**Background**

A maker of keg refrigerators and similar small cabinets wants them to roll out for cleaning and keg changes, then stay put. It needs a threaded-stem swivel caster with a foot-operated brake that stops rolling and swivelling together. A loaded cabinet weighs up to 90 kg. On an uneven floor, three of its four casters carry it.

**Goals**

- Carry 30 kg rolling and 45 kg standing.
- Lock both motions with one press of a shoe, and free both with one lift of a toe, each with no more than 100 N.
- Stop rolling at once, and catch the swivel within 20 degrees of swing.
- Locked, hold 50 N along the rolling direction, even after 0.8 mm of tread wear, and a sideways shove of 175 N at the floor.
- Survive a 250 N stamp on the foot control.
- Released, roll and swivel through full turns with nothing dragging.

**Constraints**

- The cabinet has a flat base sheet, 2 mm thick, with an M10 x 1.5 tapped socket 25 mm deep directly above it. The caster is fitted and tightened from below with a common hand tool.
- Floor to cabinet base: 60 to 80 mm.
- Nothing may sweep beyond 85 mm from the stem's axis, at any position of the foot control.
- Use is indoors, on hard floors that are mopped and sometimes splashed with drink.
- Volume is 500,000 casters a year.
- The maker produces small metal hardware. Pieces must come from tools without individual milling or turning, and the line has no time to adjust casters by hand.

---

**What the floor does to the head**

The brief asks for 30 kg rolling and 45 kg standing. I size for 35 kg (343 N) and 52 kg (510 N), to leave something for bumps. The wheel has to trail the stem so that a push swings it into line, and I choose 20 mm of trail. That offset makes the head the hard part, because the floor pushes up well behind the stem and tries to tip the fork.

A single ring of balls can only carry this if the load falls inside the ring. With 20 mm of trail the ball circle would have to exceed 40 mm, and the crown would grow to about 49 mm. It would also lift apart whenever the cabinet is lifted. I use two rows instead, above and below the fork's crown, each of eighteen 4.5 mm balls on a 27.8 mm circle. The crown is then 36.5 mm across. Taking moments about the front of the circle, the rear upper balls carry 343 x 33.9 / 27.8 = 418 N, and the front lower balls carry the difference, 75 N. Standing at 510 N, these become 622 and 112 N. A skid with the brake on is harsher: at 343 N and a friction of 0.6 the floor also drags with 206 N, 63 mm below the middle of the rows, which adds up to 13 Nm to the 6.9 Nm from the trail. The rows then see at most 19.9 / 0.0278 ± 343 / 2, or about 890 and 540 N.

The upper balls run in grooves of 2.35 mm radius, coined 0.2 mm into cap and crown. The lower balls sit between the crown's inside corner and a cup-shaped lower race. Total end play is 0.4 mm, set by the pressings alone, so nobody adjusts it. The price is that the fork tilts slightly and a few balls carry most of the load. I estimate 2,600 MPa at the upper tracks and 3,100 MPa at the lower race when standing, against about 4,200 MPa where a hardened track dents. So the tracks are case hardened. The skid still asks too much of the lower race: 3,100 x (540 / 112)^(1/3) = 5,200 MPa.

**Height and wheel**

Crown, lower race and swivel lock need 20 mm between the cabinet base and the top of the wheel. A 60 mm wheel would therefore stand exactly at the 80 mm limit and a 40 mm wheel exactly at 60 mm, both without tolerance. A 50 mm wheel gives 70 mm.

The wheel is solid hard rubber, 22 mm wide, compression moulded. Two flanged acetal bushes are pressed into it and turn on a 10 mm steel spacer. Mean bearing pressure is 343 / (10 x 21.4) = 1.6 MPa, and acetal tolerates mop water. An M6 bolt and nylon-insert nut clamp the fork's legs on the spacer, which is 24 mm long against 23.1 mm over the bush flanges. However hard the nut is driven, the wheel keeps 0.9 mm of side float.

**One press, two locks**

A shoe fixed to the pedal would stop the wheel but leave the swivel free. I put a separate rocking leaf between them. It turns on a 4 mm rivet, with a shoe behind and a tongue in front. The pedal turns on a 5 mm rivet further back, and its cheeks act as cams on the leaf. The pedal travels 64 degrees and rocks the leaf 11.5 degrees, which drives the shoe into the tread and lifts the tongue into the head.

Could the tongue hold the swivel by friction? A skidding wheel at 343 N and a friction of 0.6 twists the head with 343 x 0.6 x 0.020 = 4.1 Nm. On greasy steel at 0.15 and a 15.3 mm radius, that needs about 1,800 N of clamping, far beyond this linkage. So I use teeth: 24 around the rim of the lower race, outside the ball circle, and four prongs on the tongue. The prongs are 1.5 mm wide in 2.2 mm gaps, and rise 1.5 mm between the teeth. If they land on teeth, the leaf flexes and the tongue drops in within one 15-degree pitch.

The shoe has a similar problem: a rigid one would lose its grip as the tread wears. Mine stands 2 mm inside the undeformed tread when locked, on an arm that overhangs the cams by about 7.5 mm. Arm and rubber share the squeeze. I estimate 230 N on a new tread and 100 N after 0.8 mm of wear, which at a friction of 0.6 holds about 140 and 60 N.

The cams stop 6 degrees past dead centre, so the squeezed rubber and bent arm hold the pedal down. A stamp must not drive the leaf further. The cheeks' front faces therefore butt on horns on the leaf's ears, and that force points at the leaf's rivet. A 250 N stamp gives about 250 x 27 / 6 = 1,100 N there, taken edgewise into the fork.

A torsion spring on the leaf rivet lifts the leaf, which lifts the pedal until its nose rests on the end of the fork's deck. Shoe and tongue withdraw together.

**What the tools ask for**

At 500,000 a year, dies pay for themselves.

- **Fork, cap and lower race** are drawn from DC01 steel: 2 mm for the fork, 1.5 mm for the others. They are case hardened, the fork only at its crown, and zinc plated. Drawing wants rounded corners and one thickness apart from the coined grooves. The fork's holes are pierced after forming, so that they line up.
- **The pedal** is an inverted channel of 1.5 mm S355, hardened for its cams.
- **The leaf** is 1 mm C45, stamped and bent soft in a progressive die, then hardened. I blacken it, because electroplating a strip that is hardened right through and highly stressed risks hydrogen embrittlement.
- **The stem** is cold headed from C10C with its thread rolled. Its tail is staked under the lower race, which joins stem, cap and race without a nut.
- **The rivets** are headed from C10C with hollow ends for rolling over.
- **The spring** is coiled from 0.9 mm stainless wire, the bushes are injection moulded, and the spacer is sawn from tube.
- **Balls, axle bolt and nut** are bought.

The wheel covers the stem's axis from below, so the stem has a 6 mm hexagon socket in its tail. A ball-end key reaches it past the wheel at about 15 degrees. The swivel lock is not meant for tightening.

**Building it upside down**

The stem stands thread-down and the cap drops over its hexagon. Grease and the upper balls go in, then the fork, more grease, the lower balls and the lower race, and the tail is staked. Leaf and spring go between the fork's ears and the front rivet is rolled over, then pedal and rear rivet. The wheel, with bushes and spacer inside, goes in last with its bolt and nut.

**Check against the brief**

- Floor to base, 60 to 80 mm: met, 70 mm.
- Sweep, 85 mm at most: met, 77 mm with the pedal part-way down, where it reaches furthest.
- Socket and fitting: met. The M10 stem stands 20 mm above the cap, the base sheet covers its 1.5 mm run-out, and a hexagon key tightens it from below.
- 30 kg rolling, 45 kg standing: to be tested; the estimated track stresses leave margin even at 52 kg.
- 100 N at the foot: to be tested. I expect 50 to 60 N to press and 60 to 85 N to release.
- Wheel stops at once: met by the linkage; the shoe is driven 2 mm into the tread's outline and doesn't wait for the prongs.
- Swivel caught within 20 degrees: met, at about 17 degrees: one 15-degree pitch, and 2.2 degrees for the play beside the leaf. Until then the fork can still swing, and once caught it keeps about 5 degrees of free play (0.7 mm in the teeth and 0.6 mm between leaf and legs, at 15.3 mm radius).
- 50 N along the floor after wear: to be tested, about 60 N expected. This is the thinnest margin: 50 N needs a friction of 0.5, which a wet tread may not give. If it doesn't, the shoe needs a toothed face or more overtravel.
- 175 N sideways: to be tested. That is 3.5 Nm, and I expect the leaf to yield near 7 Nm. At full load this shove alone brings the lower race to about 4,300 MPa, just past where it dents, and skidding the locked caster would dent it. That stays open: its groove must reach further under the balls, or the balls must grow.
- 250 N stamp: to be tested, with about 800 MPa expected in the horns.
- Free when released: met. The shoe clears the tread by more than 1 mm and the tongue clears the teeth by about 1.7 mm.
- Mopping and splashes: to be tested. The cap's skirt shields the upper balls but doesn't seal them, and the blackened leaf will rust before the plated pieces. It needs a better finish, such as zinc flake, which is applied without hydrogen.
- 500,000 a year without hand adjustment: not shown yet. The pressings set the play, but their tolerances have to be added up against its 0.4 mm before the dies are ordered.

The deep squeeze on the rubber is deliberate. It dents the tread by an estimated 1.2 mm when new, in exchange for a brake meant to outlast wear. Parked for weeks, the rubber will keep part of that dent, which costs grip and leaves a flat. How much has to be measured before the overtravel is fixed.

design.py (build123d, millimetres) builds the pieces and their assembly, and ends with product, the parts list, where each made piece names the folder of its shop programs. Its other words: bodies: what moves as one, the first standing still; joins: how the copies of a body hold; joints: a tree, each at 0 in the pose drawn; holds_by: the pair that keeps a setting, or hand, or load; stops: copies that meet at the end of a range; followers: pushed along until they touch; springs: their two ends; order: each copy with the way it comes from, and how far; show: about six seconds of the product at work; stands: false if it is held, hung or bolted down; mounted: what a wall, door or bench holds; set: formed after fitting; part_of: the larger machine; carries: the load of its use; yearly: how many are made in a year; spec: the ratings, loads, sizes and flows of such a product.

FILE: design.py
from math import acos, asin, atan2, cos, degrees, hypot, radians, sin, sqrt, tan

from build123d import *


# Layout, as (x, z) from the middle of the mounting face: the origin of stem, cap, fork and lower race
HEIGHT, OFFSET, WHEEL_D = 70, 20, 50
AXLE = Vector(OFFSET, WHEEL_D / 2 - HEIGHT)
LEAF_PIVOT, PEDAL_PIVOT = Vector(32.5, -18.5), Vector(49, -23.5)
PIN_PLAY, SIDE_PLAY = 0.2, 0.3
RATING, SHOE_FORCE, PEDAL_FORCE = 343, 230, 100  # newtons: 35 kg a caster, shoe on tread, most at the pedal's tip

# Stem: ISO metric M10 x 1.5, for the cabinet's tapped socket; its base sheet or a 2 mm washer covers the thread's run-out
THREAD_D, PITCH, STEM_L, SHANK_D, STEM_CHAMFER = 10, 1.5, 20, 9, 0.8
COLLAR_D, COLLAR_H, COLLAR_R = 16, 3.5, 0.5  # sunk in the cap
KEY_AF, KEY_PLAY, TAIL_D, TAIL_H, TAIL_R = 9, 0.1, 12.5, 1.6, 1.2  # hexagon and staked head
SOCKET_AF, SOCKET_Z = 6, -2  # in the tail, for an ISO 2936 key of 6 mm: a ball end reaches it past the wheel and tightens the stem

# Cap
CAP_D, CAP_H, DOME_R, SKIRT_ANGLE = 41, 8.5, 6.5, 15
CAP_T, WELL_R, WELL_ANGLE = 1.5, 9, 60  # sheet, and seat of the collar

# Fork
CROWN_D, DECK_Z, DECK_R, BLEND_R = 36.5, -11.5, 3.5, 1
STEP_X, STEP_R, STEP_ANGLE = 14.2, 14, 30  # the pressed step, where each flat leg sweeps out to the crown
FORK_T, FORK_GAP, AXLE_HOLE = 2, 24, 6.2
CROWN_HOLE, LIP_ANGLE, LIP_R = 24, 20, 1.5
FORK_HALF = FORK_GAP / 2 + FORK_T
DECK_END, DECK_FOOT = (31, DECK_Z), (32.8, -14)
FORK_SIDE = [  # x, z, corner radius: front band, leg, throat, ear, slanted end of the deck
    (-20, -15), (-8.7, -15, 2), (23.2, -63.5, 7.5), (32, -27, 10.5), (53.5, -30, 5.5), (54.8, -18.7, 5), (*DECK_FOOT, 1), DECK_END]

# Ball rows, with 0.4 of end play in all
BALL_D, BALLS, BALL_PLAY = 4.5, 18, 0.1
COIN_H = 0.2  # the upper row runs in two grooves, coined this deep into cap and crown
GROOVE_R = BALL_D / 2 + BALL_PLAY
TRACK_R = CROWN_D / 2 - FORK_T - GROOVE_R
DOME_CORNER = CAP_D / 2 - CAP_H * tan(radians(SKIRT_ANGLE))
DOME_X = DOME_CORNER - DOME_R * tan(radians(45 - SKIRT_ANGLE / 2))
UPPER_Z = sqrt((DOME_R - CAP_T + COIN_H - GROOVE_R) ** 2 - (TRACK_R - DOME_X) ** 2) - DOME_R
LOWER_Z = UPPER_Z + COIN_H - 2 * GROOVE_R - FORK_T

# Lower race: its track is whole, and the lock's teeth stand outside the ball circle
RACE_T, RACE_D, RACE_WALL_ANGLE, RACE_RIM_ANGLE = 1.5, 31.6, 75, 26
TEETH, TOOTH_GAP, TOOTH_ROOT_D, TOOTH_R = 24, 2.2, 28.4, 0.5
RACE_Z = -COLLAR_H - CAP_T
STAKE_Z = RACE_Z - RACE_T

# Semi-tubular rivets: diameters of shank, hollow, rolled end and head
LEAF_RIVET, PEDAL_RIVET = (4, 2.9, 5.7, 7), (5, 3.8, 6.5, 8)
ROLL_H, ROLL_R, HOLLOW_L = 0.8, 0.6, 1
RIVET_HEAD_H, RIVET_HEAD_R = 1.6, 1.2
FORK_HOLES = [(AXLE, AXLE_HOLE), (LEAF_PIVOT, LEAF_RIVET[0] + PIN_PLAY), (PEDAL_PIVOT, PEDAL_RIVET[0] + PIN_PLAY)]

# Brake leaf, drawn about its rivet with the arm along x. The arm lies on the rivet, and its shoe springs on an overhang behind the cams
LEAF_T, LEAF_SLOPE = 1, 52
LEAF_W = FORK_GAP - 2 * SIDE_PLAY
ARM_UNDER = LEAF_RIVET[0] / 2 + 0.05
ARM_TOP = ARM_UNDER + LEAF_T
ARM_END, CURL_R, CURL_ANGLE, CURL_L, TAIL_CORNER_R = 25.7, 8, 20, 1, 1
SHOE_X, SHOE_L, SHOE_W, SHOE_H, SHOE_R = 18.5, 4, 13, 2.1, 1  # locked, 2 mm of overtravel, shared by arm and tread
HUMP_R, NECK_W, NECK_UNDER, CORNER_R = 2.5, 16, 3.6, 0.5
ARM_FLARE = [(3.5, NECK_W / 2, 7), (10.3, LEAF_W / 2, 7)]  # x, y, corner radius
WINDOW_W, WINDOW_FRONT, WINDOW_REAR, WINDOW_R = 6.5, 10, 4.5, 1  # for the return spring
EAR_R, EAR_BEND_R, EAR_FROM, EAR_TO, EAR_NOTCH, RELIEF_R = 3.4, 1.5, 4.7, 15.5, 1, 1
EAR_ROOT, FOLD_Y = NECK_UNDER - EAR_BEND_R, LEAF_W / 2 - LEAF_T - EAR_BEND_R
HORN_FROM, HORN_TO, HORN_L = 0.4, 3.4, 2  # along the cam's face, and over the arm
PRONGS, PRONG_W = 4, 1.5  # flat lock tongue; the ears reach up to it and hand its side load to the fork's legs
SET_BACK = 0.2  # the tongue swings on an arc, and meets the teeth nearer the stem than it locks
TIP_PLAY, WEB_PLAY = 0.45, 0.6  # on its way in, at the prongs' tips and the webs between them: room for the play of balls and rivet

# Return spring
WIRE_D, COIL_R, COIL_PITCH, COILS, DECK_LEG, LEAF_LEG, SPRING_PRELOAD = 0.9, 2.7, 1, 4, 7, 5.5, 34

# Pedal, drawn about its rivet with the tread level
PEDAL_T, PEDAL_R, PEDAL_SLOPE = 1.5, 3, 7.5
PEDAL_W = FORK_GAP - 2 * SIDE_PLAY
NOSE_SEAT = (0.4 * Vector(DECK_END) + 0.6 * Vector(DECK_FOOT) - PEDAL_PIVOT).rotate(Axis.Z, PEDAL_SLOPE)  # up stop, on the deck's end
PEDAL_NOSE, PEDAL_TOP, CHEEK_X, PEDAL_TIP = NOSE_SEAT.X + 0.05, NOSE_SEAT.Y + PEDAL_T, -10.4, 25.5
NOSE_W, NOSE_R, NOSE_ROOT_R = 19, 1, 2
RIB_X, RIB_PITCH, RIBS, RIB_W, RIB_H = 16, 3.8, 3, 1.8, 0.4  # grip ribs, pressed into the tread
CAM_R, CAM_ANGLE, PAST_CENTRE = 1, -88, 6
CAM_FLAT_ANGLE, CAM_FLAT_L, CAM_FACE_ANGLE, CAM_FACE_L = 13, 8.8, 123, 9.3
CHEEK_REAR = [(14, 2.2, 18), (24.3, 4.2, 1), (PEDAL_TIP, 6.4, 1.5)]
CHEEK_FRONT = [(CHEEK_X, 4.5, 1.5), (-5.2, 1.2, 3)]  # cut back round the horns

# Wheel and axle
RECESS_D, TREAD_R, WHEEL_R = 35.5, 3, 0.5
WHEEL_W, TREAD_CROWN_R, RECESS_H, RECESS_SLOPE, HUB_D = 22, 60, 2.5, 1, 19
SPACER_D, SPACER_WALL = 10, 1.8
BUSH_D, BUSH_L, BUSH_CHAMFER, BUSH_DRAFT, BUSH_GRIP = 13.5, 9.5, 0.7, 0.5, 0.8
FLANGE_D, FLANGE_T, BUSH_ROOT_R, BUSH_PLAY, WHEEL_FLOAT = 16, 1.2, 0.5, 0.3, 0.9
HUB_W = FORK_GAP - WHEEL_FLOAT - 2 * FLANGE_T
BOLT_D, BOLT_L, BOLT_HEAD_H, BOLT_CHAMFER, HEX_AF = 6, 35, 4, 0.6, 10  # ISO 4017, M6
NUT_HEX_H, NUT_H, NUT_COLLAR_D, NUT_R, NUT_INSERT_D = 5.2, 7, 9.4, 0.9, 7  # ISO 10511, M6
NUT_TURN = 8


def polar(length, angle):
    return Vector(length, 0).rotate(Axis.Z, angle)


def bearing(v):
    return degrees(atan2(v.Y, v.X))


# Toggle: only the cam's nose bears on the arm, and locked it is past dead centre
PIVOTS = PEDAL_PIVOT - LEAF_PIVOT
CAM_L = (ARM_TOP + CAM_R - PIVOTS.dot(polar(1, 90 - LEAF_SLOPE))) / sin(radians(CAM_ANGLE - PEDAL_SLOPE + LEAF_SLOPE))
LEAF_TRAVEL, LEAF_PEAK = (90 - LEAF_SLOPE - bearing(PIVOTS) - degrees(acos((ARM_TOP + CAM_L * cos(radians(past)) + CAM_R) / PIVOTS.length))
                          for past in (PAST_CENTRE, 0))  # locked, and at dead centre
PEDAL_TRAVEL = 90 + CAM_ANGLE - PEDAL_SLOPE + PAST_CENTRE + LEAF_SLOPE + LEAF_TRAVEL
NECK_ANGLE = LEAF_SLOPE + LEAF_TRAVEL  # locked, the leaf's neck lies level
HUMP = Vector(((ARM_UNDER - HUMP_R) * cos(radians(NECK_ANGLE)) + HUMP_R - NECK_UNDER) / sin(radians(NECK_ANGLE)), ARM_UNDER - HUMP_R)

# Down stop: the cams' faces butt on horns of the leaf's ears, in line with its rivet, so a kick passes edgewise into the fork
CAM_CORNER = polar(CAM_L, CAM_ANGLE) - polar(CAM_R / sin(radians(CAM_FACE_ANGLE - CAM_FLAT_ANGLE) / 2), (CAM_FACE_ANGLE + CAM_FLAT_ANGLE) / 2)
HORN = [PIVOTS + (CAM_CORNER + polar(along, CAM_FACE_ANGLE)).rotate(Axis.Z, -PEDAL_SLOPE - PEDAL_TRAVEL) for along in (HORN_TO, HORN_FROM)]
THROAT = HORN[1] - polar(HORN_L, -NECK_ANGLE)
EAR = [  # about its hole, x toward the tongue and y toward the neck
    (EAR_FROM, EAR_ROOT), (EAR_FROM, EAR_NOTCH, CORNER_R), (EAR_R, EAR_NOTCH, CORNER_R), (EAR_R, EAR_R, 1.2), (-3, EAR_R, 4),
    *((-corner.X, corner.Y, CORNER_R) for corner in HORN), (-THROAT.X, THROAT.Y, 1.5),
    (-0.5, -EAR_R - 0.5, 4), (10, 0.3, 8), (EAR_TO, 1.1, CORNER_R), (EAR_TO, EAR_ROOT)]

# The spring's legs leave the coil at these angles, to touch the deck and the rear edge of the leaf's window
SILL = Vector(WINDOW_REAR, ARM_UNDER)
LEAF_LEG_ANGLE = bearing(SILL) - LEAF_SLOPE + degrees(acos((COIL_R + WIRE_D / 2) / SILL.length))
DECK_LEG_ANGLE = 180 - degrees(asin((DECK_Z - FORK_T - WIRE_D / 2 - LEAF_PIVOT.Y) / hypot(COIL_R, DECK_LEG)) + atan2(DECK_LEG, COIL_R))
COIL_ANGLE = 360 * COILS + DECK_LEG_ANGLE - LEAF_LEG_ANGLE
COIL_L = COIL_PITCH * COIL_ANGLE / 360


def outline(corners):
    """A face from its corners: (x, y) or (x, y, radius)."""
    with BuildSketch() as sketch:
        with BuildLine():
            Polyline([(x, y) for x, y, *_ in corners], close=True)
        make_face()
        for x, y, *radius in corners:
            if radius:
                fillet(sketch.vertices().sort_by_distance((x, y, 0))[0], radius[0])
    return sketch.sketch


def both_sides(corners):
    """The corners, followed by their mirror images across the x axis."""
    return corners + [(x, -y, *radius) for x, y, *radius in reversed(corners)]


def key_hole():
    with BuildSketch() as hole:
        RegularPolygon((KEY_AF + KEY_PLAY) / 2, 6, major_radius=False)
    return hole.sketch


# A pressing's form is the room under its outer face or, inset by the sheet's thickness, under its inner face.
def round_form(skin, inset):
    far_side = [(-r, *rest) for r, *rest in reversed(skin)]
    with BuildPart() as form:
        with BuildSketch(Plane.XZ):
            add(outline([*far_side, *skin, (skin[-1][0], -CAP_D), (-skin[-1][0], -CAP_D)]))
            if inset:
                offset(amount=-inset)
            split(bisect_by=Plane.YZ)
        revolve(axis=Axis.Z)
    return form.part


def make_stem():
    major, shank, collar = THREAD_D / 2, SHANK_D / 2, COLLAR_D / 2
    with BuildPart() as stem:
        with BuildSketch(Plane.XZ):
            add(outline([(0, STEM_L), (major - STEM_CHAMFER, STEM_L), (major, STEM_L - STEM_CHAMFER), (major, PITCH), (shank, PITCH),
                         (shank, 0, COLLAR_R), (collar, 0, COLLAR_R), (collar, -COLLAR_H, COLLAR_R), (0, -COLLAR_H)]))
            add(outline([(0, STAKE_Z), (TAIL_D / 2, STAKE_Z), (TAIL_D / 2, STAKE_Z - TAIL_H, TAIL_R), (0, STAKE_Z - TAIL_H)]))
        revolve(axis=Axis.Z)
        with BuildSketch(Plane.XY.offset(STAKE_Z)):
            RegularPolygon(KEY_AF / 2, 6, major_radius=False)
        extrude(amount=CAP_T + RACE_T)
        with BuildSketch(Plane.XY.offset(SOCKET_Z)):
            RegularPolygon(SOCKET_AF / 2, 6, major_radius=False)
        extrude(amount=-STEM_L, mode=Mode.SUBTRACT)
    return stem.part


def cap_form(inset):
    well_top = WELL_R + COLLAR_H / tan(radians(WELL_ANGLE))
    skirt_end = Vector(DOME_CORNER, 0) + polar(2 * CAP_H, SKIRT_ANGLE - 90)
    with BuildPart() as form:
        add(round_form([(WELL_R, -COLLAR_H, CAP_T), (well_top, 0, 2 * CAP_T), (DOME_CORNER, 0, DOME_R), (skirt_end.X, skirt_end.Y)], inset))
        if inset:
            with Locations((0, 0, UPPER_Z)):  # coined track
                Torus(TRACK_R, GROOVE_R)
    return form.part


def make_cap():
    with BuildPart() as cap:
        add(cap_form(0))
        add(cap_form(CAP_T), mode=Mode.SUBTRACT)
        split(bisect_by=Plane.XY.offset(-CAP_H))
        extrude(key_hole(), amount=-CAP_H, mode=Mode.SUBTRACT)
    return cap.part


def race_form(inset):
    half_turn = (RACE_WALL_ANGLE - RACE_RIM_ANGLE) / 2
    groove = Vector(TRACK_R, LOWER_Z) + polar(GROOVE_R / cos(radians(half_turn)), 270 - RACE_RIM_ANGLE - half_turn)
    shoulder = groove.X - (RACE_Z - groove.Y) / tan(radians(RACE_WALL_ANGLE))
    rim_end = groove + polar(RACE_D / 3, -RACE_RIM_ANGLE)
    return round_form([(shoulder, RACE_Z, 2 * RACE_T), (groove.X, groove.Y, GROOVE_R), (rim_end.X, rim_end.Y)], inset)


def make_lower_race():
    with BuildPart() as race:
        add(race_form(0))
        add(race_form(RACE_T), mode=Mode.SUBTRACT)
        with BuildSketch():
            Circle(RACE_D / 2)
            with PolarLocations(TOOTH_ROOT_D / 2, TEETH, start_angle=180 / TEETH):
                RectangleRounded(2 * TOOTH_GAP, TOOTH_GAP, TOOTH_R, align=(Align.MIN, Align.CENTER), mode=Mode.SUBTRACT)
            add(key_hole(), mode=Mode.SUBTRACT)
        extrude(amount=-RACE_D, mode=Mode.INTERSECT)
    return race.part


def make_ball():
    with BuildPart() as ball:
        Sphere(BALL_D / 2)
    return ball.part


def fork_form(inset):
    wall_r, half, deck, bottom = CROWN_D / 2 - inset, FORK_HALF - inset, DECK_Z - inset, -HEIGHT
    with BuildPart() as form:
        with BuildSketch(Plane.XY.offset(bottom)):  # deck and legs
            with BuildLine():
                leg = Line((PEDAL_PIVOT.X + FORK_HALF, half), (STEP_X, half))
                step = JernArc(leg @ 1, leg % 1, STEP_R + inset, -STEP_ANGLE)
                Polyline(step @ 1, ((step @ 1).X, 0), ((leg @ 0).X, 0), leg @ 0)
            make_face()
            mirror(about=Plane.XZ)
        extrude(amount=deck - bottom)
        fillet([edge for edge in form.edges().group_by(Axis.Z)[-1] if abs(edge.center().Y) > half / 2], DECK_R - inset)
        with BuildSketch(Plane.XZ):  # crown: lower track in its shoulder, upper track against its lip
            with BuildLine():
                shoulder = CenterArc((TRACK_R, LOWER_Z), wall_r - TRACK_R, 0, 90)
                seat = CenterArc((TRACK_R, UPPER_Z + COIN_H), GROOVE_R + inset, 270, -LIP_ANGLE)
                lip = JernArc(seat @ 1, seat % 1, LIP_R + FORK_T - inset, LIP_ANGLE)
                Polyline(lip @ 1, (0, (lip @ 1).Y), (0, bottom), (wall_r, bottom), shoulder @ 0)
            make_face()
        revolve(axis=Axis.Z)
        seam = form.edges(Select.NEW).filter_by_position(Axis.Z, bottom + FORK_T, 0)
        fillet(seam, BLEND_R + inset)
        if not inset:
            with Locations((0, 0, UPPER_Z)):  # coined track
                Torus(TRACK_R, GROOVE_R, mode=Mode.SUBTRACT)
    return form.part


def make_fork():
    with BuildPart() as fork:
        add(fork_form(0))
        add(fork_form(FORK_T), mode=Mode.SUBTRACT)
        with BuildSketch(Plane.XZ):
            add(outline([*FORK_SIDE, (FORK_SIDE[-1][0], 0), (FORK_SIDE[0][0], 0)]))
            for centre, d in FORK_HOLES:
                with Locations(centre):
                    Circle(d / 2, mode=Mode.SUBTRACT)
        extrude(amount=CROWN_D, both=True, mode=Mode.INTERSECT)
        Cylinder(CROWN_HOLE / 2, -2 * DECK_Z, mode=Mode.SUBTRACT)
    return fork.part


def neck_edge(fold):
    """One side of the neck, from the rivet forward: the ear's fold between its reliefs, then the prongs, which point at the stem."""
    root, tip = RACE_D / 2 + WEB_PLAY, TOOTH_ROOT_D / 2 + TIP_PLAY
    prongs = [Vector(r, side * PRONG_W / 2).rotate(Axis.Z, ((PRONGS - 1) / 2 - prong) * 360 / TEETH)
              for prong in range(PRONGS // 2) for r, side in ((root, 1), (tip, 1), (tip, -1), (root, -1))]
    return [(EAR_FROM, NECK_W / 2, RELIEF_R), *fold, (EAR_TO, NECK_W / 2, RELIEF_R), *((LEAF_PIVOT.X - SET_BACK - p.X, p.Y, CORNER_R) for p in prongs[1:])]


def make_leaf():
    neck_plane = Plane(origin=(0, 0, 0), x_dir=(-1, 0, 0), z_dir=(0, 0, 1)).rotated((0, -NECK_ANGLE, 0))
    half, neck_half, middle, past = LEAF_W / 2, NECK_W / 2, NECK_UNDER + LEAF_T / 2, 2 * ARM_END
    with BuildPart() as leaf:
        with BuildSketch(Plane.XZ):  # the strip's middle line
            with BuildLine():
                hump = CenterArc(HUMP, HUMP_R + LEAF_T / 2, 90 + NECK_ANGLE, -NECK_ANGLE)
                arm = PolarLine(hump @ 1, ARM_END - HUMP.X, 0)
                curl = JernArc(arm @ 1, arm % 1, CURL_R + LEAF_T / 2, CURL_ANGLE)
                PolarLine(curl @ 1, CURL_L, CURL_ANGLE)
                PolarLine(hump @ 0, LEAF_PIVOT.X, 180 + NECK_ANGLE)
            trace(line_width=LEAF_T)
        extrude(amount=half, both=True)
        with BuildSketch():  # the arm widens to carry the pedal's cheeks
            add(outline(both_sides([(-past, half), (-EAR_FROM, half), (-EAR_FROM, neck_half), *ARM_FLARE, (past, half)])))
        extrude(amount=past, both=True, mode=Mode.INTERSECT)
        with BuildSketch(neck_plane):  # neck and lock tongue
            add(outline(both_sides([(-past, LEAF_W), (0, LEAF_W), (0, neck_half), *neck_edge([(EAR_FROM, FOLD_Y), (EAR_TO, FOLD_Y)])])))
        extrude(amount=past, both=True, mode=Mode.INTERSECT)
        with BuildSketch(Plane(neck_plane.x_dir * EAR_FROM, x_dir=(0, 1, 0), z_dir=-neck_plane.x_dir)):  # ears
            for side in (1, -1):
                with BuildLine():
                    JernArc((side * FOLD_Y, middle), (side, 0), EAR_BEND_R + LEAF_T / 2, -90 * side)
                trace(line_width=LEAF_T)
        extrude(amount=EAR_FROM - EAR_TO)
        for y in (-half, half - LEAF_T):
            with BuildSketch(Plane((0, y, 0), x_dir=neck_plane.x_dir, z_dir=(0, 1, 0))):
                add(outline(EAR))
                Circle((LEAF_RIVET[0] + PIN_PLAY) / 2, mode=Mode.SUBTRACT)
            extrude(amount=LEAF_T)
        for plane, reach in ((neck_plane, WINDOW_FRONT), (Plane.XY, WINDOW_REAR)):  # window for the spring
            with BuildSketch(plane):
                RectangleRounded(2 * reach, WINDOW_W, WINDOW_R)
            extrude(amount=middle + LEAF_T, mode=Mode.SUBTRACT)
        for face_z, mode in ((ARM_UNDER, Mode.ADD), (ARM_TOP, Mode.SUBTRACT)):  # embossed shoe
            for z, grow in ((face_z, SHOE_H), (face_z - SHOE_H, 0)):
                with BuildSketch(Plane((SHOE_X, 0, z))):
                    RectangleRounded(SHOE_L + 2 * grow, SHOE_W + 2 * grow, SHOE_R + grow)
            loft(mode=mode)
        fillet(leaf.edges().filter_by(lambda edge: edge.length < 2 * LEAF_T).group_by(Axis.X)[-1], TAIL_CORNER_R)
    return leaf.part


def make_spring():
    """The leg that bears on the deck leaves the coil at the x axis."""
    with BuildPart() as spring:
        with BuildLine() as wire:
            coil = Helix(COIL_PITCH, COIL_L, COIL_R, lefthand=True)
            deck_leg = Line(coil @ 0 + polar(DECK_LEG, 90), coil @ 0)
            Line(coil @ 1, coil @ 1 + polar(LEAF_LEG, -90 - COIL_ANGLE))
        with BuildSketch(Plane(deck_leg @ 0, z_dir=deck_leg % 0)):
            Circle(WIRE_D / 2)
        sweep(path=wire.wire(), is_frenet=True)
    return spring.part


def pedal_form(inset):
    half, top = PEDAL_W / 2 - inset, PEDAL_TOP - inset
    rows = [(PEDAL_NOSE - PEDAL_W / 2, 0)]
    for rib in range(RIBS):
        x = RIB_X + rib * RIB_PITCH
        rows += [(x - RIB_W / 2, 0), (x - RIB_W / 6, -RIB_H), (x + RIB_W / 6, -RIB_H), (x + RIB_W / 2, 0)]
    with BuildPart() as form:
        for x, lift in [*rows, (PEDAL_TIP + PEDAL_W / 2, 0)]:
            with BuildSketch(Plane.YZ.offset(x)):
                add(outline([(-half, -PEDAL_W), (half, -PEDAL_W), (half, top + lift, PEDAL_R - inset), (-half, top + lift, PEDAL_R - inset)]))
        loft(ruled=True)
    return form.part


def cheek_edge():
    """The cheek's lower edge, front to rear: face, nose and flat of the cam, then the sweep to the tip."""
    face, heel = CAM_CORNER + polar(CAM_FACE_L, CAM_FACE_ANGLE), CAM_CORNER + polar(CAM_FLAT_L, CAM_FLAT_ANGLE)
    return [*CHEEK_FRONT, (face.X, face.Y, PEDAL_R), (CAM_CORNER.X, CAM_CORNER.Y, CAM_R), (heel.X, heel.Y, CAM_R), *CHEEK_REAR]

def make_pedal():
    under_nose = PEDAL_TOP - PEDAL_R
    with BuildPart() as pedal:
        add(pedal_form(0))
        add(pedal_form(PEDAL_T), mode=Mode.SUBTRACT)
        with BuildSketch(Plane.XZ):
            add(outline([(PEDAL_NOSE, PEDAL_W), (PEDAL_NOSE, under_nose), (CHEEK_X, under_nose), *cheek_edge(), (PEDAL_TIP, PEDAL_W)]))
            Circle((PEDAL_RIVET[0] + PIN_PLAY) / 2, mode=Mode.SUBTRACT)
        extrude(amount=PEDAL_W, both=True, mode=Mode.INTERSECT)
        with BuildSketch():  # the release nose
            add(outline(both_sides([(PEDAL_NOSE, NOSE_W / 2, NOSE_R), (CHEEK_X, NOSE_W / 2, NOSE_ROOT_R), (CHEEK_X, PEDAL_W), (PEDAL_TIP, PEDAL_W)])))
        extrude(amount=PEDAL_W, both=True, mode=Mode.INTERSECT)
    return pedal.part


def rivet_shank(size):
    """Half section from the floor of the hollow, down the axis and round the head."""
    shank, hollow, _, head = (d / 2 for d in size)
    floor = FORK_HALF - HOLLOW_L
    return [(hollow, floor), (0, floor - hollow / 2), (0, -FORK_HALF - RIVET_HEAD_H), (head, -FORK_HALF - RIVET_HEAD_H, RIVET_HEAD_R),
            (head, -FORK_HALF), (shank, -FORK_HALF)]


def rivet(size):
    shank, hollow, roll, _ = (d / 2 for d in size)
    with BuildPart() as part:
        with BuildSketch(Plane.XZ):
            add(outline([*rivet_shank(size), (shank, FORK_HALF), (roll, FORK_HALF), (roll, FORK_HALF + ROLL_H, ROLL_R), (hollow, FORK_HALF + ROLL_H, ROLL_R)]))
        revolve(axis=Axis.Z)
    return part.part


def make_leaf_rivet():
    return rivet(LEAF_RIVET)


def make_pedal_rivet():
    return rivet(PEDAL_RIVET)


def make_wheel():
    bore, hub, recess, tread, side = (BUSH_D - BUSH_GRIP) / 2, HUB_D / 2, RECESS_D / 2, WHEEL_D / 2, WHEEL_W / 2
    floor = side - RECESS_H
    with BuildPart() as wheel:
        with BuildSketch(Plane.XZ) as section:
            add(outline(both_sides([(bore, HUB_W / 2, WHEEL_R), (hub, HUB_W / 2, WHEEL_R), (hub + RECESS_SLOPE, floor, WHEEL_R),
                                    (recess - RECESS_SLOPE, floor, WHEEL_R), (recess, side, WHEEL_R), (WHEEL_D, side)])))
            with Locations((tread - TREAD_CROWN_R, 0)):
                Circle(TREAD_CROWN_R, mode=Mode.INTERSECT)
            fillet(section.vertices().filter_by(lambda v: v.X > recess + TREAD_R and abs(v.Y) > floor), TREAD_R)
        revolve(axis=Axis.Z)
    return wheel.part


def make_bush():
    with BuildPart() as bush:
        with BuildSketch():
            Circle(FLANGE_D / 2)
        extrude(amount=FLANGE_T)
        with BuildSketch():
            Circle(BUSH_D / 2)
        extrude(amount=-BUSH_L, taper=BUSH_DRAFT)
        fillet(bush.edges().filter_by(GeomType.CIRCLE).group_by(Axis.Z)[1].sort_by(SortBy.RADIUS)[0], BUSH_ROOT_R)
        chamfer(bush.edges().sort_by(Axis.Z)[0], BUSH_CHAMFER)
        with BuildSketch(Plane.XY.offset(FLANGE_T)):
            Circle((SPACER_D + BUSH_PLAY) / 2)
        extrude(amount=-BUSH_L - FLANGE_T, taper=-BUSH_DRAFT, mode=Mode.SUBTRACT)
    return bush.part


def make_spacer():
    with BuildPart() as spacer:
        Cylinder(SPACER_D / 2, FORK_GAP)
        Hole(SPACER_D / 2 - SPACER_WALL)
    return spacer.part


def hexagon(height):
    corner = HEX_AF / sqrt(3) + 0.1
    with BuildPart() as part:
        with BuildSketch():
            RegularPolygon(HEX_AF / 2, 6, major_radius=False)
        extrude(amount=height)
        with BuildSketch(Plane.XZ):
            add(outline([(0, 0), (HEX_AF / 2, 0), (corner, BOLT_CHAMFER), (corner, height - BOLT_CHAMFER), (HEX_AF / 2, height), (0, height)]))
        revolve(axis=Axis.Z, mode=Mode.INTERSECT)
    return part.part


def make_axle_bolt():
    with BuildPart() as bolt:
        add(hexagon(BOLT_HEAD_H))
        Cylinder(BOLT_D / 2, BOLT_L, align=(Align.CENTER, Align.CENTER, Align.MAX))
        chamfer(bolt.edges().sort_by(Axis.Z)[0], BOLT_CHAMFER)
    return bolt.part


def make_axle_nut():
    with BuildPart() as nut:
        add(hexagon(NUT_HEX_H))
        Cylinder(NUT_COLLAR_D / 2, NUT_H, align=(Align.CENTER, Align.CENTER, Align.MIN))
        fillet(nut.edges().sort_by(Axis.Z)[-1], NUT_R)
        with Locations((0, 0, NUT_H)):
            CounterBoreHole(BOLT_D / 2, NUT_INSERT_D / 2, NUT_R / 2)
    return nut.part


def at(point, y=0):
    """A point of the layout, in the product's frame."""
    return Vector(point.X, y, point.Y + HEIGHT)


def across(point, y=0):
    """The place of a round piece whose z axis points to the nut's side."""
    return Pos(at(point, y)) * Rot(90, 0, 0)


if __name__ == "__main__":
    top, ball, bush = Pos(0, 0, HEIGHT), make_ball(), make_bush()
    assembly = Compound(children=[
        top * make_stem(),  # Stem-1
        top * make_cap(),  # Cap-1
        top * make_fork(),  # Fork-1
        top * make_lower_race(),  # Lower race-1
        *[top * Pos(0, 0, z) * place * ball for z in (UPPER_Z, LOWER_Z) for place in PolarLocations(TRACK_R, BALLS)],  # Ball
        Pos(at(LEAF_PIVOT)) * Rot(0, LEAF_SLOPE, 0) * make_leaf(),  # Brake leaf-1
        across(LEAF_PIVOT, COIL_L / 2) * Rot(0, 0, DECK_LEG_ANGLE) * make_spring(),  # Return spring-1
        across(LEAF_PIVOT) * make_leaf_rivet(),  # Leaf rivet-1
        Pos(at(PEDAL_PIVOT)) * Rot(0, PEDAL_SLOPE, 0) * make_pedal(),  # Pedal-1
        across(PEDAL_PIVOT) * make_pedal_rivet(),  # Pedal rivet-1
        across(AXLE) * make_wheel(),  # Wheel-1
        *[across(AXLE) * Rot(turn, 0, 0) * Pos(0, 0, HUB_W / 2) * bush for turn in (0, 180)],  # Bush
        across(AXLE) * make_spacer(),  # Spacer-1
        across(AXLE, FORK_HALF) * Rot(180, 0, 0) * make_axle_bolt(),  # Axle bolt-1
        across(AXLE, -FORK_HALF) * Rot(0, 0, NUT_TURN) * make_axle_nut(),  # Axle nut-1
    ])

balls = [f"Ball-{n + 1}" for n in range(2 * BALLS)]
below, behind, near, far = [0, 0, -1], [1, 0, 0], [0, -1, 0], [0, 1, 0]
deck_tip = at(LEAF_PIVOT + polar(COIL_R, DECK_LEG_ANGLE) + polar(DECK_LEG, DECK_LEG_ANGLE + 90), COIL_L / 2)
leaf_tip = at(LEAF_PIVOT + polar(COIL_R, LEAF_LEG_ANGLE) + polar(LEAF_LEG, LEAF_LEG_ANGLE - 90), -COIL_L / 2)

product = {
    "name": "Threaded-stem swivel caster with total-lock brake",
    "yearly": 500000,
    "part_of": "keg refrigerator",  # or a like cabinet
    "stands": False,
    "mounted": ["Stem-1"],
    "pieces": {
        "Stem": {"folder": "stem", "material": "cold-heading steel C10C", "finish": "zinc steel", "set": True},
        "Cap": {"folder": "cap", "material": "steel DC01", "finish": "zinc steel"},
        "Fork": {"folder": "fork", "material": "steel DC01", "finish": "zinc steel"},
        "Lower race": {"folder": "lower_race", "material": "steel DC01", "finish": "zinc steel"},
        "Ball": {"bought": f"BALL {BALL_D}"},  # both rows are packed with grease, which isn't drawn
        "Brake leaf": {"folder": "leaf", "material": "steel C45", "finish": "blackened steel"},
        "Return spring": {"folder": "spring", "material": "stainless spring steel 301", "finish": "stainless steel"},
        "Leaf rivet": {"folder": "leaf_rivet", "material": "cold-heading steel C10C", "finish": "zinc steel", "set": True},
        "Pedal": {"folder": "pedal", "material": "structural steel S355", "finish": "zinc steel"},
        "Pedal rivet": {"folder": "pedal_rivet", "material": "cold-heading steel C10C", "finish": "zinc steel", "set": True},
        "Wheel": {"folder": "wheel", "material": "rubber NR", "finish": "black rubber"},  # 90 +-5 Shore A
        "Bush": {"folder": "bush", "material": "acetal (POM)", "finish": "black plastic"},
        "Spacer": {"folder": "spacer", "material": "mild steel S235", "finish": "zinc steel"},
        "Axle bolt": {"bought": f"ISO4017 M{BOLT_D}x{BOLT_L}", "finish": "zinc steel"},
        "Axle nut": {"bought": f"ISO10511 M{BOLT_D}", "finish": "zinc steel"},
    },
    "bodies": {
        "stem": ["Stem-1", "Cap-1", "Lower race-1", *balls],  # the balls roll round at half the fork's speed
        "fork": ["Fork-1", "Leaf rivet-1", "Pedal rivet-1", "Return spring-1", "Spacer-1", "Axle bolt-1", "Axle nut-1"],
        "wheel": ["Wheel-1", "Bush-1", "Bush-2"],
        "leaf": ["Brake leaf-1"],  # it also bends, by 0.4 mm at the shoe, and by 1.3 mm at the tongue when that lands on teeth
        "pedal": ["Pedal-1"],
    },
    "joins": [
        ["Stem-1", "Lower race-1", "stake"], ["Leaf rivet-1", "Fork-1", "stake"], ["Pedal rivet-1", "Fork-1", "stake"],
        ["Bush-1", "Wheel-1", "press"], ["Bush-2", "Wheel-1", "press"],
    ],
    "joints": [  # swivel and wheel are free only while the pedal is up: tongue and shoe lock them when it is down
        {"name": "swivel", "type": "hinge", "on": "stem", "moves": "fork", "at": [0, 0, HEIGHT + UPPER_Z], "axis": [0, 0, 1]},
        {"name": "wheel", "type": "hinge", "on": "fork", "moves": "wheel", "at": at(AXLE), "axis": near},
        {"name": "pedal", "type": "hinge", "on": "fork", "moves": "pedal", "at": at(PEDAL_PIVOT), "axis": far, "range": [0, PEDAL_TRAVEL],
         "holds_by": ["Pedal-1", "Brake leaf-1"]},
        {"name": "leaf", "type": "hinge", "on": "fork", "moves": "leaf", "at": at(LEAF_PIVOT), "axis": far, "range": [0, LEAF_PEAK]},  # to dead centre
    ],
    "followers": [{"joint": "leaf", "between": ["Brake leaf-1", "Pedal-1"], "toward": -1}],
    "stops": [{"joint": "pedal", "at": 0, "between": ["Pedal-1", "Fork-1"]},
              {"joint": "pedal", "at": PEDAL_TRAVEL, "between": ["Pedal-1", "Brake leaf-1"]}],  # on the horns, edgewise against the leaf rivet
    "springs": [{"copy": "Return spring-1", "from": ["fork", deck_tip], "to": ["leaf", leaf_tip]}],
    "carries": [{"on": ["Spacer-1"], "newtons": RATING, "way": [0, 0, 1]}],  # the floor pushes on the wheel, which hands it on to the spacer
    "spec": {
        "size": [96, 42, 90], "grams": 230, "mates": [["Stem-1", f"M{THREAD_D}"]],
        "loads": [{"on": "Wheel-1", "newtons": RATING, "way": [0, 0, 1], "at": [OFFSET, 0, 0]}, {"joint": "pedal", "newtons": PEDAL_FORCE}],
        "work": [{"drive": "pedal", "by": "foot", "out": "leaf", "travel": LEAF_TRAVEL, "newtons": SHOE_FORCE * SHOE_X}],
    },
    "order": [  # the head is built upside down, so that the balls lie in their tracks
        {"put": ["Stem-1"]},
        {"put": ["Cap-1"], "from": below, "travel": 20},
        *[{"put": balls[first:BALLS:3], "from": below, "travel": 20} for first in range(3)],
        {"put": ["Fork-1"], "from": below, "travel": 20},
        *[{"put": balls[BALLS + first::3], "from": below, "travel": 60} for first in range(3)],
        {"put": ["Lower race-1"], "from": below, "travel": 60},  # then the stem's tail is staked
        {"group": "brake", "steps": [{"put": ["Brake leaf-1"]}, {"put": ["Return spring-1"], "from": below, "travel": 30}]},
        {"put": ["@brake"], "from": below, "travel": 50},
        {"put": ["Leaf rivet-1"], "from": far, "travel": 35},
        {"put": ["Pedal-1"], "from": behind, "travel": 40},
        {"put": ["Pedal rivet-1"], "from": far, "travel": 35},
        {"group": "wheel", "steps": [
            {"put": ["Wheel-1"]},
            {"put": ["Bush-1"], "from": near, "travel": 15},
            {"put": ["Bush-2"], "from": far, "travel": 15},
            {"put": ["Spacer-1"], "from": near, "travel": 30}]},
        {"put": ["@wheel"], "from": below, "travel": 50},
        {"put": ["Axle bolt-1"], "from": far, "travel": 40},
        {"put": ["Axle nut-1"], "from": near, "travel": 12},
    ],
    "show": [
        {"move": {"swivel": 360, "wheel": 720}, "seconds": 3},
        {"move": {"pedal": PEDAL_TRAVEL}, "seconds": 1.5},
        {"move": {"pedal": 0}, "seconds": 1.5},
    ],
}
